**Kick-off: low AGV cart with a lifting table for motorcycle assembly**

An integrator is replacing a slat conveyor on a customer's motorcycle line. They need a low, driverless cart that carries the engine from station to station and lifts it while fitters build the motorcycle round it. They will fit out later lines too, so the engine holder must change without touching the lift.

**Volume and cost:** 60 carts a year, works cost below €30,000 each.

**Load and lift**
- 300 kg on the table.
- Table surface at 460 mm or lower when down, at least 450 mm of lift, full stroke within 15 s.
- Table no larger than 800 x 600 mm.

**Size**
- At most 2500 x 900 mm overall, and 500 kg empty, for the customer's hoist.
- Fitters stand at the middle: at most 700 mm wide there, over at least 600 mm.
- They step on the end decks: 400 mm high at most, 1 kN under a shoe.
- A soft-topped rest on the front deck for loose parts up to 25 kg: at least 150 x 220 mm, top 400 to 480 mm above the floor.

**Route**
- Magnetic floor tape, 30 to 50 mm wide, with bends down to 800 mm radius.
- Dry concrete, level, with dips up to 6 mm.
- At least 25 m/min on straights.

**Duty:** 8 hours on a charge, 48 V. The customer's charging contacts meet the cart's far side 265 mm above the floor.

**Safety:** ISO 3691-4, with people on both sides. Two people must be able to push a failed cart off the line, even with a dead battery.

**Our means:** those of any special-machine builder. We have sheet, plate, machining, welding and paint shops, and suppliers for castings, forgings, extrusions, mouldings, printed parts and standard drives.

---

## What the line asks for

I size for 800 kg: the 500 kg limit plus 300 kg of load. Three demands collide. The lift wants the middle of the cart, the fitters want that middle narrow, and the tight bends want steering at both ends.

## Steering that leaves the middle free

| Layout | At the brief's limits | Verdict |
|---|---|---|
| One driven pair amidships | Takes the room under the table | Lost |
| Steered front, fixed rear axle | With 1450 mm between axles, the rear cannot follow an 800 mm radius | Lost |
| Two swivelling drive modules, four castors | Each steers asin(725/800) = 65° | Chosen |

The modules swivel ±90° to hard stops. They have no steering motors: their two wheels run at different speeds. That saves two drives and serves the cost aim.

Two 205 mm motors end to end would need 410 mm between wheels that stand 197 mm apart. They therefore lie side by side across the module, and each drives its wheel by a short chain.

## Half a metre of lift from a low table

With the table at 460 mm, about 330 mm remains between the scissor's lower and upper pins. A single scissor with 450 mm of lift, kept to about 62° at the top so that it stands steady, then needs arms of about 880 mm. Closed, these span 816 mm between pins, which does not fit under an 800 mm table.

A double scissor with 540 mm arms spans 521 mm. It lifts 500 mm from a table height of 415 mm, while its lower pins close by 150 mm.

The price is force. Closed, the table rises 7.3 mm for each millimetre of pin travel. With about 75 kg of table and arms, 3.7 kN x 7.3 = 27 kN.

A hydraulic cylinder could give that, but it brings a pump, oil over the floor and creep while an engine is being bolted. I use a 32 x 10 ball screw. It pulls a moving crosshead toward a fixed one, and the lower arms pivot on these two, so the thrust stays out of the frame.

- **Motor:** 750 W at 3000 rpm is 2.4 N m. Through 40:1 and the 10 mm lead, at about 80% efficiency, that gives 48 kN in the screw, or 6.5 kN at the closed table. The screw is rated at 47 kN, so the drive's torque limit stalls the table at 125% of its load.
- **Time:** 75 rpm x 10 mm = 12.5 mm/s, so 12 s a stroke.
- **Lower centre pivot:** 27 kN from the screw and 13.5 kN from the upper stage make about 41 kN. On 25 mm pins with 15 mm bushes that would be 55 MPa. A hollow 50 mm shaft in 20 mm bushes brings it to 21 MPa.
- **Lower arms:** 62 x 15 mm in S355 see about 60 MPa in bending.

A motor brake holds the load, and a safety nut catches it if the ball nut loses its balls. For service, two M16 prop screws block the raised scissor.

## Wheels pressed down, or lifted clear

Castors alone would lift the drive wheels out of a dip. Each module therefore slides on two 25 mm posts under two springs: 2 x 9.3 N/mm x 51 mm = 950 N. It can drop 8 mm, where 800 N remains.

Starting needs 157 N of rolling drag (2%) and 240 N to accelerate at 0.3 m/s². Grip at full droop, without counting the modules' weight, is 0.4 x 1600 = 640 N. The 397 N ask 7.4 N m of each wheel, against 26 N m rated. With 48:1 in all, the wheels turn at 62.5 rpm, which is 29.5 m/min.

To push the cart, a crank lifts each module 40 mm. It needs (1.32 + 0.5 kN) x 28 mm = 51 N m, and about 56 with friction; the gearmotor gives 80. The crank stops short of top dead centre, so that without power the springs turn it back and set the braked wheels down.

On a dead cart, four M12 jack screws under the lids raise the drive wheels by hand.

## A frame that people stand round and on

Base plate, deck frame and two 4 mm stringers form a welded box. With all 800 kg midway between the castors, 3.8 kN m over 0.3 m of depth gives about 20 MPa in the deck strips beside the lift. The waist narrows to 610 mm. Two screws carry each panel, and keyholes hold its foot. With a lid off, the integrator reaches the drives and fuses behind them without a hoist.

## An engine holder that comes off

The cradle stands on a stack of plates, held by four M12 screws and located by two 10 mm dowels. Of its layers, only the floor fits the dowels, with a hole and with a slot that takes up what the welds draw. Another engine needs another cradle and nothing else.

## Materials and processes at 60 a year

Tooling for castings or pressings would be spread over too few pieces. Nearly everything is laser-cut, turned or sawn.

| Pieces | Material | Process and what it asks |
|---|---|---|
| Frame, bogies | S235; stainless plates at the guide sensors | Mostly laser-cut, then welded; what must line up is tapped or reamed after welding |
| Panels | DC01, 2 mm | Laser-cut and folded; reliefs at the flanges |
| Scissor arms | S355 | Laser-cut; bush seats bored in one set-up, welded on mandrels |
| Kingpins, rails | C45 | Turned; laser-cut and milled |
| Crossheads, scissor pins | 42CrMo4 | Sawn and bored; turned or ground |
| Lids, two of the cradle's four layers | Aluminium | Laser-cut; keeps mass down |
| Mats, pad top | Rubber | Laser-cut |
| Thrust shims | Acetal | Laser-cut in several thicknesses, picked at assembly |

Motors, drive wheels, castors, ball screw, bearings, bellows and all electrics but one input and output board are bought.

## Cables and stopping

The 48 V cables run behind the far waist panel and most signals behind the near one. Each bogie's four leads rise through the kingpin's 28 mm bore into a free loop of 600 mm, where 90° of swivel is 150° per metre.

A safety relay reads four stop buttons, and a bumper and a laser scanner at each end. The flanks have no scanner. In an 800 mm bend their ends swing out 1.3 times as fast as the modules drive: at 0.15 m/s they would go on for 29 mm in the 0.3 s ramp of a stop. The relay is still set to 0.3 m/s beyond 15° of swivel and 0.15 m/s beyond 35°. Before release it must limit the cart to 0.15 m/s beyond 5° and 0.05 m/s beyond 15°. That will keep the ends to about 70 mm/s at any swivel, and to 10 mm in the bend's ramp, plus the relay's delay.

## Assembly and service

The scissor and both modules are built on the bench and lowered in from above. The posts' feet lie loose until the module is screwed down, and are tightened last. Then follow electrics, battery, panels, bellows, table, cradle and lids. With its lid, its plugs and the control tray or battery above it out of the way, a module lifts out again.

## Check

| Target | Verdict |
|---|---|
| 300 kg | Met by calculation for a centred load; an engine off centre to be worked out, and proof load at 125% to be tested |
| Table 460 mm or lower, lift 450 mm, 15 s | Met: 415 mm, 500 mm, 12 s plus ramps |
| Table 800 x 600 mm | Met: 710 x 510 mm |
| 2500 x 900 mm | Met as drawn: 2250 x 821 mm over bumpers and charging contacts. Edges on the flanks must stay within 900 mm, and within 700 mm at the middle |
| Narrow middle | Met: 610 mm wide over 740 mm |
| Decks 400 mm high, 1 kN | Height met: 350 mm. Lid under a shoe: to be tested |
| Front rest | Sizes met: 185 x 260 mm, top at 432 mm. 25 kg on it: to be tested with the lid |
| 500 kg empty | Estimated at 400 kg, perhaps 460; to be weighed |
| Tape, 800 mm bends | Met by geometry: 65° of 90°; tracking to be tested, at full speed within 5° of swivel |
| 6 mm dips | Reach met: 8 mm of droop; driving the castors through them to be tested |
| 25 m/min | Met: 29.5 m/min |
| 8 hours at 48 V | 1.92 kWh allows 240 W on average; to be tested |
| Charging height | Met: 265 mm |
| ISO 3691-4 | Missed while the flanks have no edges; then to be assessed |
| Pushed by two | About 160 N on level floor, to be tested; missed over dips with a full load, which can overload two castors |
| €30,000 | Not costed. No steering drives, no casting tools and standard bought units serve it |

Weak spots I accept, but for the flanks and the castors, which must change before release:
- Bends are slow at the lower speed limits, about 50 s until both modules are through a quarter turn of 800 mm radius, and need a marked clear zone because the flanks are unguarded. Both flanks need safety edges that stop the cart at a touch, within the edges' give. Three things have to be worked out first. The tapers beside the waist can meet a fitter at 0.49 m/s, and the ramp alone then takes 74 mm, where an edge at the waist has 45 mm of room: they need a slower start or a scanner as well. An edge 25 mm thick stands out 10 mm past the charging contacts, so the customer's station must leave it room. And the relay's two inputs for edges are taken by the bumpers.
- A dead cart needs its lids off and 27 turns on each jack screw.
- With the modules raised, an uneven floor could put a loaded cart on two castors at 400 kg each, against 300 kg rated. It may then be pushed only on level floor. To cross the dips it needs castors rated above 400 kg each, with a margin for an engine that sits off centre. The present ones stand 155 mm high, and the battery on the castor deck leaves it only 11 mm to rise below the lid. Castor, deck and battery have to be worked out together.
- The table rises at 91 mm/s at the bottom and 24 mm/s at the top.

The model still lacks the safety edges, the lower speed limits and the stronger castors.

design.py (build123d, millimetres) builds the pieces and their assembly, and ends with product, the parts list, where each made piece names the folder of its shop programs. Its other words: bodies: what moves as one, the first standing still; joins: how the copies of a body hold; joints: a tree, each at 0 in the pose drawn; stops: copies that meet at the end of a range; loops: pins that close a linkage; couples: gears, screws, belts and cables; followers: pushed along until they touch; rolls: how it runs on the floor; springs: their two ends; cables: drawn only; order: each copy with the way it comes from, and how far; show: about six seconds of the product at work; along: threaded on before the wire is fixed; slings: cloth or cord fast to two bodies; carries: the load of its use; yearly: how many are made in a year; spec: the ratings, loads, sizes and flows of such a product; drives: what moves each axis; tools: tool points with their payload. Part 1 of 5:

FILE: design.py
"""Low assembly AGV: two swivelling drive modules, four castors and a double scissor lift with an engine cradle. The front is at -x."""

import math
from functools import cache

from build123d import *


# ---------------------------------------------------------------- body
LENGTH, WIDTH, WAIST = 2200, 800, 610
WAIST_X, BAY_X, CORNER = 370, 478, 60  # end of the waist, end of its taper, corner chamfer
CLEARANCE, BASE_T = 30, 6
DECK_TOP, MAT_T, LID_T, DECK_T = 350, 3, 3, 5
FLOOR_Z = CLEARANCE + BASE_T
LID_Z = DECK_TOP - MAT_T - LID_T
SKIN_TOP = LID_Z - DECK_T
SKIN_T, SKIN_R, SEAM, SEAM_NOTCH = 2, 2.5, 1, (4, 36)  # the waist panels' seams open at the top, where a lever starts the panel
# A panel slides in on the base plate, its keyholes round two studs. Its two screws draw it up to the deck frame, and the keyholes over the studs' heads
SKIN_PLAY, KEYHOLE = 3, (16.6, 12)  # round end and slot
SKIN_FOOT = FLOOR_Z + SKIN_PLAY
STUD_HOLE = 6.2
PANEL_STUD = [(6, CLEARANCE + 2, FLOOR_Z), (11, FLOOR_Z, SKIN_FOOT), (16, SKIN_FOOT, SKIN_FOOT + 4)], []
SKIN_FLANGE, SKIN_SCREW_IN, SKIN_RETURN = 45, 34, 25
RELIEF_W, RELIEF_H = 2.5, 6.5
BAY_FLANGES = {"low": (530, 860), "high": (530, 1000)}  # from and to, along x
WAIST_FLANGE_X, END_FLANGE_Y, END_TAB_Y = 300, 220, (70, 150)
FLANGE_END = 30  # from a flange's end to its screw
RIM, LID_X, LID_RIM = 22, 357, 3  # dark rim round the lids, inner end of a lid, pale rim round a mat
LID_SCREWS = [(x, s * 310) for x in (450, 1040) for s in (-1, 1)]

POCKET_Z, POCKET_H, POCKET_T, POCKET_R = 155, 146, 1.5, 1.5
SCREEN_POCKET, LIFT_POCKET, GO_POCKET = (-796, 160, 20), (-596, 206, 70), (553, 118, 70)  # x of the middle, width, depth
BUTTON_Z, BUTTON_PITCH, BUTTON_D, BUTTON_RISE, BUTTON_TRAVEL = 122, 102, 66, 54, 4
PANEL_HOLE = 22.3  # 22 mm control units, IEC 60947-5-1
SCREEN, SCREEN_CUT, SCREEN_DEPTH = (132, 104), (120, 93), 32  # 4.3 inch touchscreen
VENT_X, VENT_Z, VENT, VENT_PITCH, VENTS = -957, 150, (68, 8), 28, 5
STOP_Z, STOP_CUP_D, STOP_CUP_DEPTH, STOP_TRAVEL, LAMP_Z = 222, 52, 29, 5, 300  # a flat palm latches the button before it meets the panel
BUZZER_Z, BUZZER = 124, (36, 12)  # on each front corner; diameter and height
BUMPER_Z, BUMPER_H, BUMPER_T, BUMPER_SCREW_Y, REAR_BUMPER_L = 62, 48, 25, 160, 440
BUMPER_LEAD_Y = -105
SCANNER_X, SCANNER_WINDOW, SCANNER_WINDOW_Z = 1050, (520, 46), 123  # a field of 158 degrees, which is as wide as the cart at the bumper's face
SCANNER_FOOT = (20, 50, 4)  # x and y of its screws, thickness
ISOLATOR_AT, CHARGER_AT, SERVICE_AT = (915, 235), (700, 265), [(-890, 265), (-965, 265)]  # x and z on the far side; the last are reset and brake release
ISOLATOR_Y, ISOLATOR_CASE, ISOLATOR_SCREWS, ISOLATOR_STUDS = 336, (68, 36), [(-27, -27), (27, 27)], (30, 20)  # its seat on the frame; width and depth; pitch and length of its four M8 studs
ANTENNA_Z, ANTENNA, ANTENNA_NECK = 238, (54, 12), 16  # one on each end panel, lower than the bumper is thick; diameter and height

PAD_AT, PAD, PAD_TOP, PAD_POST = (-728, -239), (185, 260), 432, 100  # raised pad on the front deck
PAD_FOOT_T, PAD_WALL, PAD_PLATE_T, PAD_RUBBER_T, PAD_SCREWS, PAD_ACCESS = 5, 3, 4, 6, (160, 195), 10
SADDLE_X, SADDLE_Y, SADDLE_FOOT, SADDLE_T = (372, 588), -275, 40, 3
SADDLE_EDGE = [(372, 384), (475, 368), (588, 402)]  # x and z of three points on its hollow edge
SADDLE_SCREWS = [(x, SADDLE_Y + 14) for x in (410, 550)]
BLOCK, BLOCK_TOP = 30, 405
BLOCK_AT = (SADDLE_X[1] + SEAM + BLOCK / 2, SADDLE_Y - 5)

# ---------------------------------------------------------------- frame
WEB_T, STRINGER_Y, BULKHEAD_X, END_POST_X, END_POST_W = 4, 250, 466, 990, 240
MODULE_X, MODULE_ROOM = 725, 228
CASTOR_X, CASTOR_Y, CASTOR_ROOM = 980, 275, 106
CASTOR_D, CASTOR_W, CASTOR_H, CASTOR_TRAIL, CASTOR_PLATE, CASTOR_HOLES = 125, 37, 155, 38, (85, 100), (60, 80)
SHELF_X, SHELF_Y, SHELF_T = (862, 1090), 340, 8  # castor deck
SHELF_TOP = CASTOR_H + SHELF_T
WELL = (680, 456)
DECK_OPENINGS = [(375, 1052, -246, 246), (500, 1010, 272, 352), (500, 1010, -352, -272)]  # x0, x1, y0, y1; a drive module is lowered through the first
RIB_X, RIB_H = 356, 40  # under the bars of the deck frame that carry the lids' inner edges
LIFTING_AT, LIFTING_PAD = (436, 274), (40, 40, 15)  # four M12 eye bolts, DIN 580, go in here when the lids are off
STRINGER_WINDOWS = [(20, 215, 80, 300), (250, 440, 80, 300), (530, 810, 80, 240), (545, 700, 280, 322), (815, 1030, 280, 322), (885, 1030, 195, 250)]  # x0, x1, z0, z1

# ---------------------------------------------------------------- drive module, about its swivel axis
WHEEL_D, WHEEL_W, TRACK, HUB_D, HUB_DISH, CROWN = 150, 40, 237, 135, 18, 1
AXLE_Z, WHEEL_Y = WHEEL_D / 2, (TRACK - WHEEL_W) / 2
SIDE_Y, SIDE_T, BOGIE_X, BOGIE_Z = 46, 8, 165, (28, 122)
CROSS_X, CROSS_T, CROSS_Z, NOSE_T, NOSE_TOP = 36, 10, (60, 148), 5, 85
CHAIN_PITCH, CHAIN_ROLLER, CHAIN_LINKS, TEETH_MOTOR, TEETH_WHEEL, MOTOR_X = 9.525, 6.35, 44, 15, 24, 115.9  # 06B-1 chain, ISO 606
SPROCKET_L, MOTOR_SPROCKET_L, TOOTH_W = 25, 20, 5.3
CHAIN_Y = WHEEL_Y - SPROCKET_L + TOOTH_W / 2
MOTOR_SQUARE, MOTOR_PILOT, MOTOR_CIRCLE, MOTOR_SHAFT, MOTOR_L = 60, 50, 70, 14, 205  # 60 mm servo gearhead
# The motor's plate slides to set the chain, and takes up 3% of wear. Its four screws lie above and below the chain's runs.
MOTOR_PLATE, MOTOR_PLATE_SCREWS, CHAIN_SLACK, TAKE_UP = (72, 92, 5), (40, 77), 1, 6
HOUSING_CIRCLE, GUARD_T, GUARD_Y, GUARD_X, GUARD_SCREWS = 78, 1.5, 92, (-45, 155), (60, 116)
FLOAT_Y, FIXED_Y = 12, 40.5  # inner faces of the 6005 and the 6205
SENSOR, SENSOR_SCREW_Y, SENSOR_SCREW_Z = (25, 170, 35), 30, 46
ROCK_Z, ROCK_RANGE, ROCK_SCREW, HEAD_FLAT = 130, 4, 16, 34
DOG_Z, DOG_D, DOG_FROM, STOP_PIN_R = 159, 10, 15, 51
CARRIER_Z, CARRIER_T, CARRIER_RIB, CARRIER_RIB_X = 175, 10, (400, 25), 48
CARRIER_TOP = CARRIER_Z + CARRIER_T
SWIVEL_CIRCLE, SWIVEL_BEARING_Z, SWIVEL_BEARING_W = 104, 172, 30.2  # 3208
SWIVEL_BEARING_TOP = SWIVEL_BEARING_Z + SWIVEL_BEARING_W
SWIVEL_TOP, KINGPIN_TOP = 209, 235
# The encoder rides on a shoulder of the kingpin, 2 clear of the housing. A spring strip along a tangent stops its case turning, and yields to float and runout with under 5 N.
ENCODER_Z, ENCODER_H, ENCODER_HUB, ENCODER_LOCK_Z = SWIVEL_TOP + 2, 14, (38, 50, 23), 18.5
TETHER_X, TETHER_L, TETHER_W, TETHER_T, TETHER_SCREW = -38, 60, 4, 0.5, 7
TETHER_Z = ENCODER_Z + ENCODER_H
# The guide posts stand in feet on the base plate, which so takes all traction 38 above the floor. The bushes, 116 apart, carry 2.1 times the traction.
# The sleeves' seats and the posts' sockets are faced and bored after welding, each pair in one set-up; the posts' play allows 0.04 degrees of tilt.
POST_X, POST_Y, POST_END, POST_THREAD, POST_PLAY, POST_SOCKET, POST_TIP = 160, 203, CLEARANCE + 0.5, 28, 0.1, 2, (21, 5)  # the tip's diameter and length
SLEEVE_END, SLEEVE_CIRCLE, SLEEVE_SEAT, SLEEVE_FACING, GUIDE_BUSH_L, DROOP, RAISE = 52, 52, 38, (63, 1), 25, 8, 40  # the facing's diameter and depth
# A foot lies loose on its three bolts while the module is lowered. It follows its post by up to 1.5 each way, and is tightened last.
FOOT_T, FOOT_BOSS, FOOT_REACH, FOOT_PITCH, FOOT_TURN, FOOT_HOLE, POST_ROOM = 5, 44, 66, 42, 25, 9, 30
HANGER_T, HANGER_Y, SEATS_X, SEAT, SEAT_SCREW_Y = 10, 244, (-61, 212), (30, 30, 20), 232  # the hanger lies flush with the deck frame, on four seats that are welded to the stringers on a flat jig
HANGER_Z = LID_Z - HANGER_T
POST_TOP, SLEEVE_Z = HANGER_Z + POST_SOCKET, CARRIER_TOP - SLEEVE_FACING[1]
HOIST_AT = (40, 0)  # M10 for an eye bolt, over the module's centre of mass
SOCKET_AT, SOCKET, SOCKET_SCREWS, SOCKET_THREAD, PLUG_L = (-124, 172), (56, 36, 34), 18, 8, 32  # under the hanger, one for the motors and one for the sensors
LOOP_BAR, EYE_D, EYE_T, EYE_W, EYE_SCREW = 20, 25, 1.4, 12, 20.5  # the hanger's bar between the sockets, and the P-clip under it in which the leads lie loose
SPRING_Y, SPRING_Z, SPRING_D, SPRING_WIRE, SPRING_COILS, SPRING_FREE = 190, CARRIER_TOP, 60, 6, 9, 200  # 9.3 N/mm: 950 N on a module, 1.7 kN when it is raised
# A jack screw stands in each spring. It draws the spring together at assembly, ends the droop, and raises the wheels by hand when the cart is dead.
JACK_L, JACK_FLOOR, JACK_FLOOR_T, JACK_THREAD = 120, 286, 8, 24
JACK_Z, BOSS_TOP = JACK_FLOOR + DROOP, JACK_FLOOR - JACK_FLOOR_T - RAISE - 1
CRANK_X, CRANK_Z, CRANK_D, CRANK_Y, CRANK_T, FOLLOWER_D, THROW = 96, 270, 78, -16, 24, 22, 28
FOLLOWER_SHANK, FOLLOWER_STUD = 11, 23  # CF10: the plain part of its stud, and all of it
CRANK_REST = math.degrees(math.acos(1 - DROOP / THROW))  # from bottom dead centre to where the roller meets the hook
# The wheels are clear of the floor 44 degrees short of top dead centre, and 2 degrees on a dog in the crank's rim meets a pin in its block: the springs can always turn the crank back.
CRANK_TURN = round(math.degrees(math.acos(1 - (DROOP + RAISE) / THROW)) - CRANK_REST, 1)
CRANK_DOWEL_D, CRANK_DOWEL_HOLE = 8, 7.98  # dog and stop pin are hardened dowels, ISO 8734, pressed to the floors of reamed holes
CRANK_DOG_L, CRANK_DOG_DEPTH, CRANK_DOG_Z, CRANK_DOG_ANGLE = 24, 16, 8, 103  # its angle from the key
CRANK_PIN_L, CRANK_PIN_DEPTH, CRANK_PIN_R, CRANK_PIN_ANGLE = 40, 26, 44, 45  # its angle above the level
CRANK_STOP = round(90 - CRANK_REST + CRANK_DOG_ANGLE - CRANK_PIN_ANGLE - math.degrees(math.asin(CRANK_DOWEL_D / CRANK_PIN_R)), 1)
HOOK_Y, HOOK_Z, HOOK_T = CRANK_Y - 2, CRANK_Z - THROW + DROOP + FOLLOWER_D / 2, 12
CRANK_BEARING, TAIL_BEARING, CRANK_SHOULDER = (35, 62, 14), (30, 47, 9), 2  # a 6007 and a 6906 keep the roller's 2.4 kN off the gearhead's shaft
CRANK_SEAT, TAIL_SEAT = (CRANK_BEARING[1] - 0.03, CRANK_BEARING[2]), (TAIL_BEARING[1], 65)  # the crank drops with both into the warmed block, which shrinks on the 6007; the 6906 floats
CRANK_BLOCK, CRANK_BLOCK_SCREWS = (80, 75), (40, 50)  # width and length
CRANK_BLOCK_Y = CRANK_Y + CRANK_T + CRANK_SHOULDER
RAISER_Y = CRANK_BLOCK_Y + CRANK_BLOCK[1]
RAISER_D, RAISER_L, RAISER_FLANGE, RAISER_CIRCLE, RAISER_PILOT, RAISER_SHAFT = 72, 154, (80, 10), 94, 45, 16
WASHER_D, WASHER_T, LOCK_WASHER_T, END_THREAD = 32, 4, 2.5, 22  # end washers, and the depth of the M8 holes behind them
PIN_D, BUSH_D, RUNNING = 25, 28, 0.04  # composite bushes, ISO 3547; their play comes off the pin
ROCK_PIN_D, ROCK_BUSH_D, ROCK_BUSH_L, ROCK_BUSH_R = 20, 23, 16.5, 1.5  # the seat's chamfer clears the radius under the bush's flange
CABLE_WINDOW, CABLE_WINDOW_Z = (34, 22), 136  # high enough for the motor cables to turn up the bore without touching an edge
HUB_KEYWAY, MOTOR_KEYWAY, CRANK_KEYWAY = (8, 15.8), (5, 9.3), (5, 10.3)  # DIN 6885: width, and roof from the axis

# Turned pieces: steps of (diameter, from, to) along the axis, outside and inside. Grooves: (diameter, from, width).
WHEEL_SHAFT = [(25.01, 8.5, FLOAT_Y + 12), (31, FLOAT_Y + 12, FIXED_Y), (25.01, FIXED_Y, FIXED_Y + 15), (24.98, FIXED_Y + 15, WHEEL_Y + WHEEL_W - HUB_DISH - 0.5)], []
WHEEL_SHAFT_GROOVE, WHEEL_KEY_Y, WHEEL_KEY = (23.9, FLOAT_Y - 1.3, 1.3), 96, (40, 8, 7, 4)  # DIN 471; DIN 6885 key: length, width, height, depth in the shaft
WHEEL_HOUSING = [(63.8, 8, SIDE_Y + SIDE_T), (92, SIDE_Y + SIDE_T, 62)], [(47, 8, FIXED_Y), (52, FIXED_Y, 62)]
WHEEL_HOUSING_GROOVE = (55, FIXED_Y + 15, 2.15)  # DIN 472
WHEEL_SPACER = [(31, FIXED_Y + 15, WHEEL_Y - SPROCKET_L)], [(25.2, FIXED_Y + 15, WHEEL_Y - SPROCKET_L)]
ROCK_PIN = [(ROCK_PIN_D - RUNNING, 19.5, CROSS_X + CROSS_T), (44, CROSS_X + CROSS_T, CROSS_X + CROSS_T + 5)], []
KINGPIN = [(80, 109.7, 150), (66, 150, 168), (49, 168, SWIVEL_BEARING_Z), (40.01, SWIVEL_BEARING_Z, 208), (39.3, 208, ENCODER_Z), (37.98, ENCODER_Z, KINGPIN_TOP)], [(28, 109.7, KINGPIN_TOP)]
KINGPIN_GROOVE = (37.5, SWIVEL_BEARING_TOP, 1.85)  # DIN 471
SWIVEL_HOUSING = [(118, 165, CARRIER_Z), (91.8, CARRIER_Z, SWIVEL_TOP)], [(80, 165, SWIVEL_BEARING_TOP), (72, SWIVEL_BEARING_TOP, SWIVEL_TOP)]
SWIVEL_HOUSING_GROOVE = (83.5, SWIVEL_BEARING_Z - 2.65, 2.65)  # DIN 472
SLEEVE_TOP = CARRIER_TOP + 10
GUIDE_SLEEVE = [(SLEEVE_SEAT - 1, SLEEVE_END, CARRIER_Z - 2), (SLEEVE_SEAT - 0.02, CARRIER_Z - 2, SLEEVE_Z), (62, SLEEVE_Z, SLEEVE_TOP)], [(BUSH_D, SLEEVE_END, SLEEVE_TOP)]
POST_R = (PIN_D - POST_PLAY) / 2
GUIDE_POST = [(POST_TIP[0] / 2, POST_END), (POST_R, POST_END + POST_TIP[1]), (POST_R, POST_TOP - 0.5), (POST_R - 0.5, POST_TOP)]  # radius and height
JACK_BOSS = [(27.8, CARRIER_Z + 4, SPRING_Z), (46, SPRING_Z, SPRING_Z + 6), (28, SPRING_Z + 6, BOSS_TOP)], [(13.5, CARRIER_Z + 4, BOSS_TOP - JACK_THREAD)]
JACK_CUP = [(36, JACK_FLOOR - JACK_FLOOR_T, HANGER_Z - 6), (46, HANGER_Z - 6, HANGER_Z), (35.8, HANGER_Z, LID_Z - 4)], [(13.5, JACK_FLOOR - JACK_FLOOR_T, JACK_FLOOR), (28, JACK_FLOOR, LID_Z - 4)]
JOURNAL_L, CRANK_RELIEF = 71, 29
CRANK_BEARING_Z, TAIL_BEARING_Z = -CRANK_SHOULDER - CRANK_BEARING[2], 5 - JOURNAL_L
CRANK_JOURNALS = [(30.01, -JOURNAL_L, TAIL_BEARING_Z + TAIL_BEARING[2]), (35.01, CRANK_BEARING_Z, -CRANK_SHOULDER)]
CRANK = ([CRANK_JOURNALS[0], (33, CRANK_JOURNALS[0][2], CRANK_BEARING_Z), CRANK_JOURNALS[1], (42, -CRANK_SHOULDER, 0), (CRANK_D, 0, CRANK_T)],
         [(RAISER_SHAFT, -JOURNAL_L, -CRANK_RELIEF), (22, -CRANK_RELIEF, CRANK_T)])
CRANK_GROOVE = (28.6, TAIL_BEARING_Z - 1.6, 1.6)  # DIN 471
STOP_CUP = [(60, -STOP_CUP_DEPTH - 3, 0)], [(PANEL_HOLE, -STOP_CUP_DEPTH - 3, -STOP_CUP_DEPTH), (STOP_CUP_D, -STOP_CUP_DEPTH, 0)]

# ---------------------------------------------------------------- table
TABLE, TABLE_T, TABLE_TOP, STROKE = (710, 510), 8, 415, 500
TABLE_Z = TABLE_TOP - TABLE_T
BELLOWS, BELLOWS_FRAME_T, PLEATS, PLEAT_DEPTH, COLLAR_H = (700, 500), 2, 13, 28, 22  # each pleat opens to 42 of its 56
EDGE_BAR, COLLAR_SCREWS, COLLAR_SCREW_Z = (680, 12, 20), (-277, -92, 92, 277), TABLE_Z - 10
TABLE_PAD = (150, 190, 15)  # under the table, for the cradle's screws and dowels
BELLOWS_SCREWS = [(x, s * 266) for x in (-310, 0, 310) for s in (-1, 1)]

# ---------------------------------------------------------------- scissor lift
ARM_L, ARM_T, ARM_END, ARM_MIDDLE, ARM_FULL = 540, 15, 23, 31, 260  # half widths at the ends and in the middle; length at full width
# An acetal shim lies at every thrust face. It is picked at assembly, from 1 to 4.5 thick, and so takes up the plate's thickness (EN 10029), the saw and the welds.
OUTER_Y, SHIM_T, SHIM_W, PLAY = 180, 3, 5.5, 0.2  # inner face of the outer arms; the shims' thickness and width; end play at each
GAP = SHIM_T + PLAY
INNER_Y, SHAFT_Y = OUTER_Y - GAP, OUTER_Y + ARM_T + GAP  # outer face of the inner arms; end of a shaft
# The lower centre pivot carries 41 kN at the closed scissor. Its hollow shaft runs in four bushes 50 x 55 x 20: 21 MPa mean and 55 at their rims.
CENTRE_D, CENTRE_WALL, CENTRE_BUSH_D, ARM_HUB, ARM_BOSS, CAP_T = 50, 8, 55, 84, (70, 5), 3  # the boss's diameter and thickness
CENTRE_Y, ARM_TOOLING = SHAFT_Y + ARM_BOSS[1], (-185, -85, 85, 185)  # four holes on a lower arm's neutral axis hold it down for boring
LIFT_BASE_T, AXIS_OFF, PIVOT_X = 6, 40, -270  # the pivots lie AXIS_OFF from the lift base and from the table
LOW_Z, HIGH_Z = FLOOR_Z + LIFT_BASE_T + AXIS_OFF, TABLE_Z - AXIS_OFF
STAGE = (HIGH_Z - LOW_Z) / 2
SLOPE = math.degrees(math.asin(STAGE / ARM_L))
SPAN = math.sqrt(ARM_L**2 - STAGE**2)
NUT_TRAVEL = SPAN - math.sqrt(ARM_L**2 - (STAGE + STROKE / 2) ** 2)
ROLL_X, MIDDLE_X = PIVOT_X + SPAN, PIVOT_X + SPAN / 2
TIE_D, TIE_WALL, SPACER_D, SPACER_WALL = 40, 5, 32, 3
HEAD_W, HEAD_H, TRUNNION_Y, LOCK_Y = 60, 2 * AXIS_OFF, 125, 138  # crossheads; inner end of a trunnion; its set screw
FIXED_HEAD_Y, MOVING_HEAD_Y, SPACER_Y, HEAD_SCREWS = INNER_Y, INNER_Y - ARM_T - GAP, INNER_Y - ARM_T - PLAY, (36, 200)
TRUNNION = [(PIN_D - RUNNING, TRUNNION_Y, SHAFT_Y), (36, SHAFT_Y, SHAFT_Y + 5)], []
TRUNNION_GROOVE = (21, LOCK_Y - 4.5, 9)
ROLLER_D, RAIL_SLOT, RAIL_BACK, RAIL_SCREW = 44, 44.4, 35, 36
RAIL_RUN = NUT_TRAVEL + 4  # the rollers never meet the slot's ends
RAIL_SLOT_OFF = (RAIL_SLOT - ROLLER_D) / 2  # all play lies on the unloaded side, so that the rollers bear with the nut on the screw's axis
# For service the table is blocked at the top: a prop screw in each lower rail is run into a hole in the inner arm, from outside, with the waist panel off.
PROP_FROM_END, PROP_HOLE, PROP_L, PROP_NUT_T, PROP_BOSS = 50, 18, 40, 8, 17
PROP_X, PROP_Z = ROLL_X - NUT_TRAVEL - (SPAN - NUT_TRAVEL) * PROP_FROM_END / ARM_L, LOW_Z + (STAGE + STROKE / 2) * PROP_FROM_END / ARM_L
TRACK_ROLLER = [(ROLLER_D, -ARM_T, 0)], [(BUSH_D, -ARM_T, 0)]
LUG_SCREW, END_BLOCK_SCREW = 28, 36
SCREW_D, SCREW_LEAD, SCREW_X, SCREW_L = 32, 10, PIVOT_X + HEAD_W / 2, 545
NUT_D, NUT_L, NUT_FLANGE, NUT_CIRCLE, NUT_ANGLES = 50, 90, (80, 62, 12), 65, (0, 45, 135, 180, 225, 315)  # DIN 69051 flanged nut
NUT_TAIL, SAFETY_NUT_L, SAFETY_THREAD, SAFETY_SPIGOT = NUT_FLANGE[2] - NUT_L, 30, 40, 9  # M40 x 1.5
NUT_BORE = 51  # the nut floats in its bore, and is tightened with the rollers on their tracks
THRUST_BEARING, COUNTER_BEARING, END_BEARING_D = (62, 18.25), (47, 15), 52  # outside and width of the 31305, which takes the screw's pull, and of the 32005; 6205
THRUST_SPAN, THRUST_SHOULDER, SEAL_T = 39, 41, 0.3  # from the screw's shoulder to the lock nut; bore between the bearings; sealing ring
THRUST_SEAT, COUNTER_SEAT = (THRUST_BEARING[0] - 0.04, THRUST_BEARING[1]), (COUNTER_BEARING[0] - 0.04, COUNTER_BEARING[1] + SEAL_T)  # the cups are pressed in
GEARHEAD, GEARHEAD_PILOT, GEARHEAD_RECESS, GEARHEAD_SCREWS, LOCK_NUT_ROOM = 80, 70, 3, 64, 63
LIFT_BASE, LIFT_BASE_WINDOW = (-305, 325, -222, 222), (-205, 285, -168, 168)
LIFT_BASE_SCREWS = [(x, s * 212) for x in (-150, 30) for s in (-1, 1)]
# Stops: the lowered table lands on four posts with set screws; at the top the crossheads meet on two more of the same posts.
STOP_POST, LANDING_THREAD, STOP_POST_L = 22, 42, round(SPAN - NUT_TRAVEL - HEAD_W - 0.1, 1)
DOWN_STOPS, UP_STOP_Y = [(x, s * 140) for x in (-222, 297) for s in (-1, 1)], 70
# Each switch looks at the end of the moving trunnion, and is set in its slots to find the rim just before the stop.
LIMIT, LIMIT_GAP, LIMIT_SCREW, LIMIT_LEAD = (26, 12, 50), 2, 19, 16
LIMIT_Y = -SHAFT_Y - 5 - LIMIT_GAP - LIMIT[1] / 2
LIMITS_X = (ROLL_X + LIMIT_LEAD, ROLL_X - NUT_TRAVEL - LIMIT_LEAD)

# ---------------------------------------------------------------- cradle
CRADLE_PLATE, CRADLE_RISER, CRADLE_BASE, CRADLE_FLOOR = (310, 300, 6), (215, 190, 10), (260, 225, 15), (230, 200, 10)
CRADLE_SCREWS, CRADLE_DOWEL_X, DOWEL_SLOT = (60, 150), 60, (17, 10.2)  # only the floor fits the dowels, with a hole and a slot
CRADLE_Z = TABLE_TOP + CRADLE_PLATE[2] + CRADLE_RISER[2] + CRADLE_BASE[2] + CRADLE_FLOOR[2]
CRADLE_T, CHEEK_X, CHEEK_Y, CHEEK_TOP, BACK_TOP = 10, 105, 95, 608, 692
UPRIGHT, UPRIGHT_WALL, UPRIGHT_H, BRIDGE_Y, BRIDGE_TOP = 30, 4, 148, -55, 556
SHELF_SLOPE, SHELF_PLATE_T, WING_T, WING_FLARE, WING_SCREWS = 22, 8, 5, 27, [(-55, 572), (55, 572)]
REST_X, REST_W, REST_T, REST_Z, REST_SCREW = 39, 60, 8, 508, 18
REST_SCREW_Z, LEDGE, LEDGE_SCREW_Z = REST_Z + 12, (144, 42), 478  # the rests stand on a ledge
CLAMP_SCREWS = [(1, 0, 588, 54), (1, 0, 546, 54), (1, 0, 504, 24), (-1, 0, 490, 54)]  # side, y, z, and how far the head stands out

# ---------------------------------------------------------------- electrics
TRAY_X, TRAY_Y, TRAY_FOOT_Y, TRAY_H, TRAY_T = (-1040, -880), 190, 228, 25, 3
TRAY_Z, TRAY_MIDDLE = SHELF_TOP + TRAY_H, sum(TRAY_X) / 2
SHELF_SCREWS = [(x, s * 214) for x in (925, 1025) for s in (-1, 1)]  # the tray in front, the battery behind
BATTERY, BATTERY_X, BATTERY_SOCKET = (140, 400, 170), 978, (950, 212, 300)
GEAR_PLATE, GEAR_PLATE_T, GEAR_PLATE_AT, GEAR_PLATE_SCREWS = (360, 220), 6, (670, 160), (330, 190)
# Cased units: length between the ears, width, height.
CONTROLLER, SAFETY_RELAY, CONVERTER, RADIO = (120, 70, 60), (120, 90, 80), (110, 50, 35), (90, 45, 28)
WHEEL_DRIVE, LIFT_DRIVE, CONTACTOR, FUSE_HOLDER, TAG_READER = (140, 100, 45), (140, 100, 62), (70, 50, 70), (90, 36, 40), (70, 70, 32)
CHOPPER, DISTRIBUTOR, PRECHARGE = (140, 50, 45), (120, 44, 40), (44, 40, 30)
EAR, EAR_T = 9, 3  # from the case to its screw
ON_TRAY = {"Controller": (CONTROLLER, 145), "Safety relay": (SAFETY_RELAY, 62), "Converter": (CONVERTER, -11), "Radio": (RADIO, -62)}  # size, y
ON_DRIVE_PLATE = {"Front wheel drive": (WHEEL_DRIVE, -95, 0), "Brake chopper": (CHOPPER, -12, 0), "Lift drive": (LIFT_DRIVE, 70, 0)}  # size, x and z from the plate's middle
ON_POWER_PLATE = {"Rear wheel drive": (WHEEL_DRIVE, -108, 0), "Distributor": (DISTRIBUTOR, -30, 0), "Precharge unit": (PRECHARGE, 24, 62),
                  "Second contactor": (CONTACTOR, 24, -35), "First contactor": (CONTACTOR, 80, -35), "Fuse holder": (FUSE_HOLDER, 130, 0)}
TAG_READER_X = 400
# The looms are tied to pins on the stringers.
CABLE_PIN = (10, 46)
NEAR_PINS = [(x, z) for x in (-715, -232, 232, 715) for z in (307, 284)] + [(x, 231) for x in (-232, 232)]
FAR_PINS = [(x, z) for x in (-232, 232) for z in (284, 226, 152)]
BOARD, BOARD_T, BOARD_CORNER, BOARD_HOLES, BOARD_Y, STANDOFF_H = (130, 90), 1.6, 2, (120, 80), -135, 10
BOARD_PLUGS = {"near lamp": (-45, -36), "go": (-27, -36), "down": (-9, -36), "up": (9, -36), "low limit": (27, -36), "high limit": (45, -36),
               "far lamp": (-45, 36), "supply": (0, 36), "bus": (45, 36)}

# Screw threads: pitch, clearance hole, head diameter and height of ISO 4762, key.
METRIC = {3: (0.5, 3.4, 5.5, 3, 2.5), 4: (0.7, 4.5, 7, 4, 3), 5: (0.8, 5.5, 8.5, 5, 4), 6: (1, 6.6, 10, 6, 5), 8: (1.25, 9, 13, 8, 6), 10: (1.5, 11, 16, 10, 8), 12: (1.75, 13.5, 18, 12, 10), 16: (2, 17.5, 24, 16, 14)}
SUNK, CLINCH_HOLE, LEAD_IN = 2.24, {4: 5.4, 5: 6.4}, 0.5  # countersink of ISO 10642 in diameters; holes of clinch nuts; chamfer of turned edges
HEXAGON = {12: (18, 7.5), 16: (24, 10)}  # across flats, and height of the head of ISO 4017
UP, DOWN = (0, 0, 1), (0, 0, -1)
LOW = (Align.CENTER, Align.CENTER, Align.MIN)
HIGH = (Align.CENTER, Align.CENTER, Align.MAX)


# ================================================================ shared sketches and features
def facing(point, way, x=None):
    """A place at point whose z axis points along way."""
    return Plane(origin=point, x_dir=x, z_dir=way).location


def ring(diameter, angles):
    return [(diameter / 2 * math.cos(math.radians(a)), diameter / 2 * math.sin(math.radians(a))) for a in angles]


def square(x, y):
    """The four corners of a pattern x by y."""
    return [(a * x / 2, b * y / 2) for a in (-1, 1) for b in (-1, 1)]


def clear(d):
    """Radius of the clearance hole for a screw."""
    return METRIC[d][1] / 2


def outline(points, radius=0):
    """A closed outline; a corner is rounded by its third number, or else by radius."""
    with BuildSketch() as sketch:
        Polygon(*[p[:2] for p in points], align=None)
        for x, y, *own in points:
            if r := own[0] if own else radius:
                fillet(sketch.vertices().sort_by_distance((x, y, 0))[0], r)
    return sketch.sketch


def window(x0, x1, y0, y1, radius):
    return outline([(x0, y0), (x1, y0), (x1, y1), (x0, y1)], radius)


def beside(line, distance):
    """An open polyline moved to its left."""
    left = [Vector(a[1] - b[1], b[0] - a[0]).normalized() for a, b in zip(line, line[1:])]
    moves = [(a + b) * distance / (1 + a.dot(b)) for a, b in zip([left[0], *left], [*left, left[-1]])]
    return [(p[0] + m.X, p[1] + m.Y) for p, m in zip(line, moves)]


def folded(line, t, r):
    """Section of a bent sheet: line is one face, the metal lies to its left (to its right if t is negative), r is the inside radius."""
    inward = [((b[0] - a[0]) * (c[1] - b[1]) - (b[1] - a[1]) * (c[0] - b[0])) * t > 0 for a, b, c in zip(line, line[1:], line[2:])]
    face = [(*p, k) for p, k in zip(line, [0, *[r + abs(t) * i for i in inward], 0])]
    back = [(*p, k) for p, k in zip(beside(line, t), [0, *[r + abs(t) * (not i) for i in inward], 0])]
    return outline(face + back[::-1])


def contour(steps, way):
    """Radius and height along turned steps, with a lead-in on each edge that stands out; way is 1 outside and -1 in a bore."""
    points = []
    for k, (d, start, end) in enumerate(steps):
        before, after = [way * (d - steps[j][0]) if 0 <= j < len(steps) else math.inf for j in (k - 1, k + 1)]
        edge = d / 2 - way * LEAD_IN
        points += [(edge, start), (d / 2, start + LEAD_IN)] if before > 4 * LEAD_IN else [(d / 2, start + (LEAD_IN if abs(before) < 0.1 else 0))]
        points += [(d / 2, end - LEAD_IN), (edge, end)] if after > 4 * LEAD_IN else [(d / 2, end)]
    return points


def section(outside, inside):
    """Half the section of a turned piece, in the XZ plane."""
    bore = contour(inside, -1) if inside else [(0, outside[0][1]), (0, outside[-1][2])]
    return Plane.XZ * outline(contour(outside, 1) + bore[::-1])


def groove(d, start, width, mouth):
    """Half the section of a groove whose floor has diameter d, open to diameter mouth."""
    return Plane.XZ * window(min(d, mouth) / 2, max(d, mouth) / 2, start, start + width, 0)


def tapped(places, d, depth):
    """Tapped holes into the faces at these places."""
    with Locations(*places):
        Cylinder(d / 2, depth, align=HIGH, mode=Mode.SUBTRACT)


def sunk(places, d, depth):
    """Clearance holes with the countersink of ISO 10642."""
    with Locations(*places):
        Cylinder(clear(d), depth, align=HIGH, mode=Mode.SUBTRACT)
        Cone(clear(d), SUNK * d / 2, SUNK * d / 2 - clear(d), align=HIGH, mode=Mode.SUBTRACT)


def seat(places, d, depth, lead=LEAD_IN):
    """Bores with a lead-in."""
    with Locations(*places):
        Cylinder(d / 2, depth, align=HIGH, mode=Mode.SUBTRACT)
        Cone(d / 2, d / 2 + lead, lead, align=HIGH, mode=Mode.SUBTRACT)


# ================================================================ frame
HALF_PLAN = [(WAIST_X, WAIST / 2), (BAY_X, WIDTH / 2), (LENGTH / 2 - CORNER, WIDTH / 2), (LENGTH / 2, WIDTH / 2 - CORNER)]
BAY_PLAN = HALF_PLAN + [(x, -y) for x, y in HALF_PLAN[::-1]]
PLAN = BAY_PLAN + [(-x, -y) for x, y in BAY_PLAN]
CASTORS = square(2 * CASTOR_X, 2 * CASTOR_Y)
ENDS = (-1, 1)


def bay_nuts(sx, sy, level):
    start, end = BAY_FLANGES[level]
    return [(sx * x, sy * (WIDTH / 2 - SKIN_SCREW_IN)) for x in (start + FLANGE_END, end - FLANGE_END)]


def waist_nuts(sy):
    return [(s * (WAIST_FLANGE_X - FLANGE_END), sy * (WAIST / 2 - SKIN_SCREW_IN)) for s in ENDS]


def end_nuts(sx, level):
    return [(sx * (LENGTH / 2 - SKIN_SCREW_IN), s * (END_FLANGE_Y - FLANGE_END if level == "high" else sum(END_TAB_Y) / 2)) for s in ENDS]


def skin_nuts(level):
    """Where the panels meet their studs in the base plate ("low") or their screws in the deck frame ("high"): bay panels, waist panels, end panels."""
    return [p for sx in ENDS for sy in ENDS for p in bay_nuts(sx, sy, level)] + [p for s in ENDS for p in waist_nuts(s)] + [p for s in ENDS for p in end_nuts(s, level)]


SCANNER_SCREWS = [(s * (SCANNER_X + SCANNER_FOOT[0]), k * SCANNER_FOOT[1]) for s in ENDS for k in ENDS]
TAG_SCREWS = [(TAG_READER_X, s * (TAG_READER[0] / 2 + EAR)) for s in ENDS]
HANGER_HOLES = [(x, s * SEAT_SCREW_Y) for x in SEATS_X for s in ENDS]
LIFTING_POINTS = square(2 * LIFTING_AT[0], 2 * LIFTING_AT[1])
FOOT_HOLES = [(FOOT_REACH, k * FOOT_PITCH) for k in (-1, 0, 1)]
FEET = [Rot(0, 0, end) * Pos(POST_X - MODULE_X, s * POST_Y, FLOOR_Z) * Rot(0, 0, -s * FOOT_TURN) for end in (0, 180) for s in (1, -1)]  # turned so that a driver passes the hanger


def make_base_plate():
    with BuildPart() as plate:
        with BuildSketch(Plane.XY.offset(CLEARANCE)):
            add(outline(PLAN, SKIN_R + SKIN_T))
            with Locations(*[(s * MODULE_X, 0) for s in ENDS]):
                Circle(MODULE_ROOM, mode=Mode.SUBTRACT)
            with Locations(*skin_nuts("low")):
                Circle(STUD_HOLE / 2, mode=Mode.SUBTRACT)
            with Locations(*CASTORS):
                Circle(CASTOR_ROOM, mode=Mode.SUBTRACT)
            with Locations(*square(2 * (MODULE_X - POST_X), 2 * POST_Y)):
                Circle(POST_ROOM / 2, mode=Mode.SUBTRACT)
            add(window(*LIFT_BASE_WINDOW, 20), mode=Mode.SUBTRACT)
            with Locations((TAG_READER_X, 0)):
                RectangleRounded(TAG_READER[1] - 14, TAG_READER[0] - 14, 6, mode=Mode.SUBTRACT)
        extrude(amount=BASE_T)
        tapped([foot * Pos(*p) for foot in FEET for p in FOOT_HOLES], 6, BASE_T)
        tapped([(*p, FLOOR_Z) for p in LIFT_BASE_SCREWS], 6, BASE_T)
        tapped([(*p, FLOOR_Z) for p in TAG_SCREWS], 4, BASE_T)
        tapped([(*p, FLOOR_Z) for p in SCANNER_SCREWS], 5, BASE_T)
    return plate.part


def make_deck_frame():
    with BuildPart() as deck:
        with BuildSketch(Plane.XY.offset(SKIN_TOP)):
            add(outline(PLAN, SKIN_R + SKIN_T))
            RectangleRounded(*WELL, 10, mode=Mode.SUBTRACT)
            for opening in DECK_OPENINGS:
                with PolarLocations(0, 2):
                    add(window(*opening, 15), mode=Mode.SUBTRACT)
            with Locations(*LIFTING_POINTS):
                Circle(clear(12), mode=Mode.SUBTRACT)
        extrude(amount=DECK_T)
        tapped([(s * x, y, LID_Z) for s in ENDS for x, y in LID_SCREWS] + [(*p, LID_Z) for p in SADDLE_SCREWS], 5, DECK_T)
        tapped([(*p, LID_Z) for p in BELLOWS_SCREWS], 4, DECK_T)
        sunk([(*p, LID_Z) for p in skin_nuts("high")], 5, DECK_T)
    return deck.part


def make_stringer():
    half = [(SHELF_X[0], FLOOR_Z), (SHELF_X[0], SHELF_TOP), (SHELF_X[1], SHELF_TOP), (SHELF_X[1] - 40, SKIN_TOP)]
    with BuildPart() as stringer:
        with BuildSketch():
            add(outline(half + [(-x, z) for x, z in half[::-1]]))
            for x0, x1, z0, z1 in STRINGER_WINDOWS:
                add([window(x0, x1, z0, z1, 15), window(-x1, -x0, z0, z1, 15)], mode=Mode.SUBTRACT)
        extrude(amount=WEB_T)
        tapped([(s * GEAR_PLATE_AT[0] + x, GEAR_PLATE_AT[1] + z, WEB_T) for s in ENDS for x, z in square(*GEAR_PLATE_SCREWS)], 4, WEB_T)
    return stringer.part


def make_bulkhead():
    with BuildPart() as bulkhead:
        with BuildSketch():
            add(window(-STRINGER_Y, STRINGER_Y, FLOOR_Z, SKIN_TOP - 20, 0))
            add(window(-STRINGER_Y + 50, STRINGER_Y - 50, FLOOR_Z + 8, SKIN_TOP - 75, 40), mode=Mode.SUBTRACT)
        extrude(amount=WEB_T)
    return bulkhead.part


def make_castor_deck():
    with BuildPart() as shelf:
        with BuildSketch(Plane.XY.offset(CASTOR_H)):
            add(outline([(SHELF_X[0], -SHELF_Y, 10), (SHELF_X[1] - 40, -SHELF_Y, 10), (SHELF_X[1], 40 - SHELF_Y, 10), (SHELF_X[1], SHELF_Y - 40, 10), (SHELF_X[1] - 40, SHELF_Y, 10), (SHELF_X[0], SHELF_Y, 10)]))
            with Locations((MODULE_X, 0)):
                Circle(MODULE_ROOM, mode=Mode.SUBTRACT)
            with Locations((SHELF_X[1], 0)):  # the way up for the leads of scanner and bumper
                RectangleRounded(70, 240, 12, mode=Mode.SUBTRACT)
        extrude(amount=SHELF_T)
        tapped([(CASTOR_X + x, s * CASTOR_Y + y, SHELF_TOP) for s in ENDS for x, y in square(*CASTOR_HOLES)], 8, SHELF_T)
        tapped([(*p, SHELF_TOP) for p in SHELF_SCREWS], 6, SHELF_T)
    return shelf.part


def make_end_post():
    with BuildPart() as post:
        with BuildSketch():
            add(window(-END_POST_W / 2, END_POST_W / 2, FLOOR_Z, CASTOR_H, 0))
        extrude(amount=WEB_T)
    return post.part


def make_cable_pin():
    with BuildPart() as pin:
        Cylinder(CABLE_PIN[0] / 2, CABLE_PIN[1], align=LOW)
    return pin.part


def make_deck_rib():
    with BuildPart() as rib:
        extrude(window(-STRINGER_Y, STRINGER_Y, SKIN_TOP - RIB_H, SKIN_TOP, 0), WEB_T, dir=UP)
    return rib.part


def make_hanger_seat():
    """Its thread lies on the z axis, its top on z = 0, and its back toward +y."""
    with BuildPart() as block:
        with Locations((0, STRINGER_Y - SEAT[1] / 2 - SEAT_SCREW_Y, 0)):
            Box(*SEAT, align=HIGH)
        tapped([(0, 0, 0)], 8, SEAT[2])
    return block.part


def make_lifting_pad():
    with BuildPart() as pad:
        Box(*LIFTING_PAD, align=HIGH)
        tapped([(0, 0, 0)], 12, LIFTING_PAD[2])
    return pad.part


def make_panel_stud():
    with BuildPart() as stud:
        revolve(section(*PANEL_STUD), Axis.Z)
    return stud.part


def make_isolator_bracket():
    """The isolator seats on z = 0, and y points down to the castor deck."""
    half, foot = ISOLATOR_CASE[0] / 2 + 4, ISOLATOR_AT[1] - SHELF_TOP
    with BuildPart() as bracket:
        with BuildSketch():
            add(outline([(-half, -half), (half, -half), (half, foot, 0), (-half, foot, 0)], 8))
            RectangleRounded(ISOLATOR_STUDS[0] + 22, ISOLATOR_STUDS[0] + 22, 11, mode=Mode.SUBTRACT)
        extrude(amount=-WEB_T)
        tapped(ISOLATOR_SCREWS, 5, WEB_T)
    return bracket.part


# ================================================================ panels
def corner(sx, sy, z):
    """The middle of a corner chamfer's outer face."""
    return facing((sx * (LENGTH - CORNER) / 2, sy * (WIDTH - CORNER) / 2, z), (sx, sy, 0), UP)


def far_side(x, z):
    return facing((x, WIDTH / 2, z), (0, 1, 0), (1, 0, 0))


def flange(face, inward, z, length):
    """Folds a flange in from a panel's edge at height z, with a relief at each end. face: x and y of its middle on the outer face."""
    rise = RELIEF_H if z == SKIN_FOOT else -RELIEF_H
    across = Plane((*face, z), x_dir=(*inward, 0), z_dir=(inward[1], -inward[0], 0))
    extrude(across * window(-1, SKIN_T + 1, min(0, rise), max(0, rise), 0), length / 2 + RELIEF_W, both=True, mode=Mode.SUBTRACT)
    extrude(across * folded([(0, rise), (0, 0), (SKIN_FLANGE, 0)], math.copysign(SKIN_T, rise), SKIN_R), length / 2, both=True)


def nut_holes(points):
    with Locations(*[(*p, SKIN_TOP) for p in points]):
        Cylinder(CLINCH_HOLE[5] / 2, 3 * SKIN_T, mode=Mode.SUBTRACT)


def keyholes(points, inward):
    """In a lower flange, open toward its edge."""
    with Locations(*[facing((*p, SKIN_FOOT), UP, (*inward, 0)) for p in points]):
        Cylinder(KEYHOLE[0] / 2, 3 * SKIN_T, mode=Mode.SUBTRACT)
        Box(SKIN_FLANGE - SKIN_SCREW_IN + 1, KEYHOLE[1], 3 * SKIN_T, align=(Align.MIN, Align.CENTER, Align.CENTER), mode=Mode.SUBTRACT)


def bay_panel(sx, sy):
    """The side of a bay from the waist round its corner, with the hole of a stop button and, in front, those of a lamp and a buzzer."""
    start = Vector(*HALF_PLAN[0]) + (Vector(*HALF_PLAN[1]) - Vector(*HALF_PLAN[0])).normalized() * SEAM
    line = [(start.X, start.Y), *HALF_PLAN[1:], (LENGTH / 2, WIDTH / 2 - CORNER - SKIN_RETURN)]
    with BuildPart() as panel:
        extrude(Pos(0, 0, SKIN_FOOT) * folded([(sx * x, sy * y) for x, y in line], -sx * sy * SKIN_T, SKIN_R), SKIN_TOP - SKIN_FOOT, dir=UP)
        for level, z in (("low", SKIN_FOOT), ("high", SKIN_TOP)):
            x0, x1 = BAY_FLANGES[level]
            flange((sx * (x0 + x1) / 2, sy * WIDTH / 2), (0, -sy), z, x1 - x0)
        keyholes(bay_nuts(sx, sy, "low"), (0, -sy))
        nut_holes(bay_nuts(sx, sy, "high"))
        with Locations(corner(sx, sy, STOP_Z)):
            Cylinder(STOP_CUP_D / 2, 3 * SKIN_T, mode=Mode.SUBTRACT)
        if sx < 0:
            with Locations(corner(sx, sy, LAMP_Z), corner(sx, sy, BUZZER_Z)):
                Cylinder(PANEL_HOLE / 2, 3 * SKIN_T, mode=Mode.SUBTRACT)
    return panel.part


def make_front_near_panel():
    with BuildPart() as panel:
        add(bay_panel(-1, -1))
        with BuildSketch(Plane.XZ.offset(WIDTH / 2)):
            for x, width, _ in (SCREEN_POCKET, LIFT_POCKET):
                with Locations((x, POCKET_Z)):
                    RectangleRounded(width, POCKET_H, 3)
            with Locations((VENT_X, VENT_Z)), GridLocations(0, VENT_PITCH, 1, VENTS):
                SlotOverall(*VENT)
        extrude(amount=-SKIN_T, mode=Mode.SUBTRACT)
    return panel.part


def make_rear_near_panel():
    with BuildPart() as panel:
        add(bay_panel(1, -1))
        with BuildSketch(Plane.XZ.offset(WIDTH / 2)):
            with Locations((GO_POCKET[0], POCKET_Z)):
                RectangleRounded(GO_POCKET[1], POCKET_H, 3)
        extrude(amount=-SKIN_T, mode=Mode.SUBTRACT)
    return panel.part


def make_front_far_panel():
    with BuildPart() as panel:
        add(bay_panel(-1, 1))
        with BuildSketch(Plane.XZ.offset(-WIDTH / 2)):  # vents for the drives
            with Locations((VENT_X, VENT_Z)), GridLocations(0, VENT_PITCH, 1, VENTS):
                SlotOverall(*VENT)
            with Locations(*SERVICE_AT):
                Circle(STOP_CUP_D / 2)
        extrude(amount=SKIN_T, mode=Mode.SUBTRACT)
    return panel.part


def make_rear_far_panel():
    with BuildPart() as panel:
        add(bay_panel(1, 1))
        with Locations(far_side(*ISOLATOR_AT)):  # the isolator's knob stands behind this hole
            Cylinder(STOP_CUP_D / 2, 3 * SKIN_T, mode=Mode.SUBTRACT)
        with Locations(far_side(*CHARGER_AT)):
            Cylinder(13, 3 * SKIN_T, mode=Mode.SUBTRACT)
            with GridLocations(120, 0, 2, 1):
                Cylinder(clear(5), 3 * SKIN_T, mode=Mode.SUBTRACT)
    return panel.part


def make_waist_panel():
    with BuildPart() as panel:
        with Locations((0, (WAIST - SKIN_T) / 2, SKIN_FOOT)):
            Box(2 * WAIST_X - SEAM, SKIN_T, SKIN_TOP - SKIN_FOOT, align=LOW)
        with Locations(*[(s * WAIST_X, WAIST / 2, SKIN_TOP) for s in ENDS]):
            Box(2 * SEAM_NOTCH[0], 3 * SKIN_T, SEAM_NOTCH[1], align=HIGH, mode=Mode.SUBTRACT)
        for z in (SKIN_FOOT, SKIN_TOP):
            flange((0, WAIST / 2), (0, -1), z, 2 * WAIST_FLANGE_X)
        keyholes(waist_nuts(1), (0, -1))
        nut_holes(waist_nuts(1))
    return panel.part


def make_end_panel():
    with BuildPart() as panel:
        with Locations(((LENGTH - SKIN_T) / 2, 0, SKIN_FOOT)):
            Box(SKIN_T, WIDTH - 2 * (CORNER + SKIN_RETURN + SEAM), SKIN_TOP - SKIN_FOOT, align=LOW)
        flange((LENGTH / 2, 0), (-1, 0), SKIN_TOP, 2 * END_FLANGE_Y)
        for s in ENDS:
            flange((LENGTH / 2, s * sum(END_TAB_Y) / 2), (-1, 0), SKIN_FOOT, END_TAB_Y[1] - END_TAB_Y[0])
        keyholes(end_nuts(1, "low"), (-1, 0))
        nut_holes(end_nuts(1, "high"))
        with BuildSketch(Plane.YZ.offset(LENGTH / 2)):  # the scanner's window, the bumper's screws and lead, the antenna
            with Locations((0, SCANNER_WINDOW_Z)):
                RectangleRounded(*SCANNER_WINDOW, 8)
            with Locations(*[(s * BUMPER_SCREW_Y, BUMPER_Z) for s in ENDS]):
                Circle(clear(5))
            with Locations((BUMPER_LEAD_Y, BUMPER_Z)):
                Circle(7)
            with Locations((0, ANTENNA_Z)):
                Circle(PANEL_HOLE / 2)
        extrude(amount=-SKIN_T, mode=Mode.SUBTRACT)
    return panel.part

def pocket(width, depth):
    """A folded tray whose rim lies on z = 0 and whose floor lies depth below it."""
    with BuildPart() as tray:
        for plane, across, along in ((Plane.XZ, width, POCKET_H), (Plane.YZ, POCKET_H, width)):
            walls = [(-across / 2, 0), (-across / 2, -depth), (across / 2, -depth), (across / 2, 0)]
            extrude(plane * folded(walls, -POCKET_T, POCKET_R), along / 2 - POCKET_R - 0.5, both=True)
    return tray.part


def make_screen_pocket():
    with BuildPart() as tray:
        add(pocket(*SCREEN_POCKET[1:]))
        with BuildSketch():
            RectangleRounded(*SCREEN_CUT, 1)
        extrude(amount=-2 * SCREEN_POCKET[2], mode=Mode.SUBTRACT)
    return tray.part


def make_lift_button_pocket():
    with BuildPart() as tray:
        add(pocket(*LIFT_POCKET[1:]))
        with Locations(*[(s * BUTTON_PITCH / 2, BUTTON_Z - POCKET_Z) for s in ENDS]):
            Hole(PANEL_HOLE / 2)
    return tray.part


def make_go_button_pocket():
    with BuildPart() as tray:
        add(pocket(*GO_POCKET[1:]))
        with Locations((0, BUTTON_Z - POCKET_Z)):
            Hole(PANEL_HOLE / 2)
    return tray.part


def make_stop_cup():
    with BuildPart() as cup:
        revolve(section(*STOP_CUP), Axis.Z)
    return cup.part


# ================================================================ decks
def lid_plan(inset):
    """A lid's outline in the rear bay, so far inside the body's."""
    edge = beside([(LID_X - RIM + inset, WAIST / 2), *BAY_PLAN, (LID_X - RIM + inset, -WAIST / 2)], -inset)
    return outline([(*edge[0], 0), (*edge[1], 0), *edge[2:-2], (*edge[-2], 0), (*edge[-1], 0)], 30)


PAD_HOLES = [(-PAD_AT[0] + x, -PAD_AT[1] + y) for x, y in square(*PAD_SCREWS)]  # the front lid is drawn as a rear one and turned round


def lid():
    with BuildPart() as plate:
        extrude(lid_plan(RIM), LID_T, dir=UP)
        with Locations(*LID_SCREWS):
            Hole(clear(5))
    return plate.part


def make_front_lid():
    with BuildPart() as plate:
        add(lid())
        with Locations(*PAD_HOLES):
            Hole(CLINCH_HOLE[5] / 2)
    return plate.part


def make_rear_lid():
    with BuildPart() as plate:
        add(lid())
        with Locations(BLOCK_AT, *SADDLE_SCREWS):
            Hole(clear(5))
    return plate.part


def mat(cut_out):
    with BuildPart() as sheet:
        with BuildSketch():
            add(lid_plan(RIM + LID_RIM))
            add(cut_out, mode=Mode.SUBTRACT)
            with Locations(*LID_SCREWS):
                Circle(6, mode=Mode.SUBTRACT)
        extrude(amount=MAT_T)
    return sheet.part


def make_front_mat():
    return mat(window(-PAD_AT[0] - PAD[0] / 2 - SEAM, -PAD_AT[0] + PAD[0] / 2 + SEAM, -PAD_AT[1] - PAD[1] / 2 - SEAM, WIDTH / 2, 4))


def make_rear_mat():
    x0, x1, x2 = SADDLE_X[0] - SEAM, SADDLE_X[1], BLOCK_AT[0] + BLOCK / 2 + SEAM
    y0, y1, y2, y3 = BLOCK_AT[1] - BLOCK / 2 - SEAM, SADDLE_Y - SEAM, BLOCK_AT[1] + BLOCK / 2 + SEAM, SADDLE_Y + SADDLE_FOOT + SEAM
    return mat(outline([(x0, y1), (x1, y1), (x1, y0), (x2, y0), (x2, y2), (x1 + SEAM, y2), (x1 + SEAM, y3), (x0, y3)], 1))


PAD_POST_H = PAD_TOP - PAD_RUBBER_T - PAD_PLATE_T - PAD_FOOT_T - LID_Z - LID_T


def make_pad_foot():
    with BuildPart() as foot:
        with BuildSketch():
            RectangleRounded(*PAD, 5)
            Circle(30, mode=Mode.SUBTRACT)  # vents the post
            with Locations(*square(*PAD_SCREWS)):
                Circle(clear(5), mode=Mode.SUBTRACT)
        extrude(amount=PAD_FOOT_T)
    return foot.part


def box_tube(side, wall, length):
    with BuildPart() as tube:
        with BuildSketch():
            RectangleRounded(side, side, 2 * wall)
            RectangleRounded(side - 2 * wall, side - 2 * wall, wall, mode=Mode.SUBTRACT)
        extrude(amount=length)
    return tube.part


def make_pad_post():
    return box_tube(PAD_POST, PAD_WALL, PAD_POST_H)


def slab(x, y, t, radius=5):
    with BuildPart() as plate:
        with BuildSketch():
            RectangleRounded(x, y, radius)
        extrude(amount=t)
    return plate.part


def pad_top(t):
    """With a hole for the driver over each screw of the foot."""
    with BuildPart() as top:
        add(slab(*PAD, t))
        with Locations(*square(*PAD_SCREWS)):
            Hole(PAD_ACCESS / 2)
    return top.part


def make_pad_plate():
    return pad_top(PAD_PLATE_T)


def make_pad_rubber():
    return pad_top(PAD_RUBBER_T)


def make_saddle():
    z = LID_Z + LID_T
    with BuildPart() as saddle:
        extrude(Plane.YZ.offset(SADDLE_X[0]) * folded([(SADDLE_Y, BLOCK_TOP), (SADDLE_Y, z), (SADDLE_Y + SADDLE_FOOT, z)], SADDLE_T, SADDLE_T), SADDLE_X[1] - SADDLE_X[0], dir=(1, 0, 0))
        with BuildSketch(Plane.XZ):
            with BuildLine():
                ThreePointArc(*SADDLE_EDGE)
                Polyline(SADDLE_EDGE[-1], (SADDLE_X[1], BLOCK_TOP + 1), (SADDLE_X[0], BLOCK_TOP + 1), SADDLE_EDGE[0])
            make_face()
        extrude(amount=WIDTH, both=True, mode=Mode.SUBTRACT)
        with Locations(*[(*p, z) for p in SADDLE_SCREWS]):
            Hole(clear(5))
    return saddle.part


def make_saddle_block():
    with BuildPart() as block:
        Box(BLOCK, BLOCK, BLOCK_TOP - LID_Z - LID_T, align=LOW)
        tapped([facing((0, 0, 0), DOWN)], 5, 18)
    return block.part


# ================================================================ drive module
DIAGONALS, THIRDS = (45, 135, 225, 315), (30, 150, 270)
STOP_PINS = [(-DOG_D, s * math.sqrt(STOP_PIN_R**2 - DOG_D**2)) for s in ENDS]


def make_bogie_side():
    """Lies in XY with its outer face up; y is the height."""
    with BuildPart() as side:
        with BuildSketch():
            add(window(-BOGIE_X, BOGIE_X, *BOGIE_Z, 4))
            with Locations((0, AXLE_Z)):
                Circle(32, mode=Mode.SUBTRACT)
            with Locations(*[(s * (MOTOR_X + (TAKE_UP - CHAIN_SLACK) / 2), AXLE_Z) for s in ENDS]):  # both motors pass through
                RectangleRounded(MOTOR_SQUARE + TAKE_UP + CHAIN_SLACK + 2, MOTOR_SQUARE + 2, 4, mode=Mode.SUBTRACT)
        extrude(amount=SIDE_T)
        tapped([(x, AXLE_Z + z, SIDE_T) for x, z in ring(HOUSING_CIRCLE, DIAGONALS)], 6, SIDE_T)
        tapped([(x - MOTOR_X, AXLE_Z + z, SIDE_T) for x, z in square(*MOTOR_PLATE_SCREWS)], 6, SIDE_T)
        tapped([facing((-x, BOGIE_Z[1], SIDE_T / 2), (0, 1, 0)) for x in GUARD_SCREWS], 4, 11)
    return side.part


def make_motor_plate():
    """The motor's flange seats on z = 0, and the wheel lies toward -x."""
    with BuildPart() as plate:
        with BuildSketch():
            RectangleRounded(*MOTOR_PLATE[:2], 5)
            Circle(MOTOR_PILOT / 2 + 0.15, mode=Mode.SUBTRACT)
            with Locations(*ring(MOTOR_CIRCLE, DIAGONALS)):
                Circle(clear(5), mode=Mode.SUBTRACT)
            with Locations(*[(x - (TAKE_UP - CHAIN_SLACK) / 2, y) for x, y in square(*MOTOR_PLATE_SCREWS)]):
                SlotCenterToCenter(TAKE_UP + CHAIN_SLACK, 2 * clear(6), mode=Mode.SUBTRACT)
        extrude(amount=MOTOR_PLATE[2])
    return plate.part
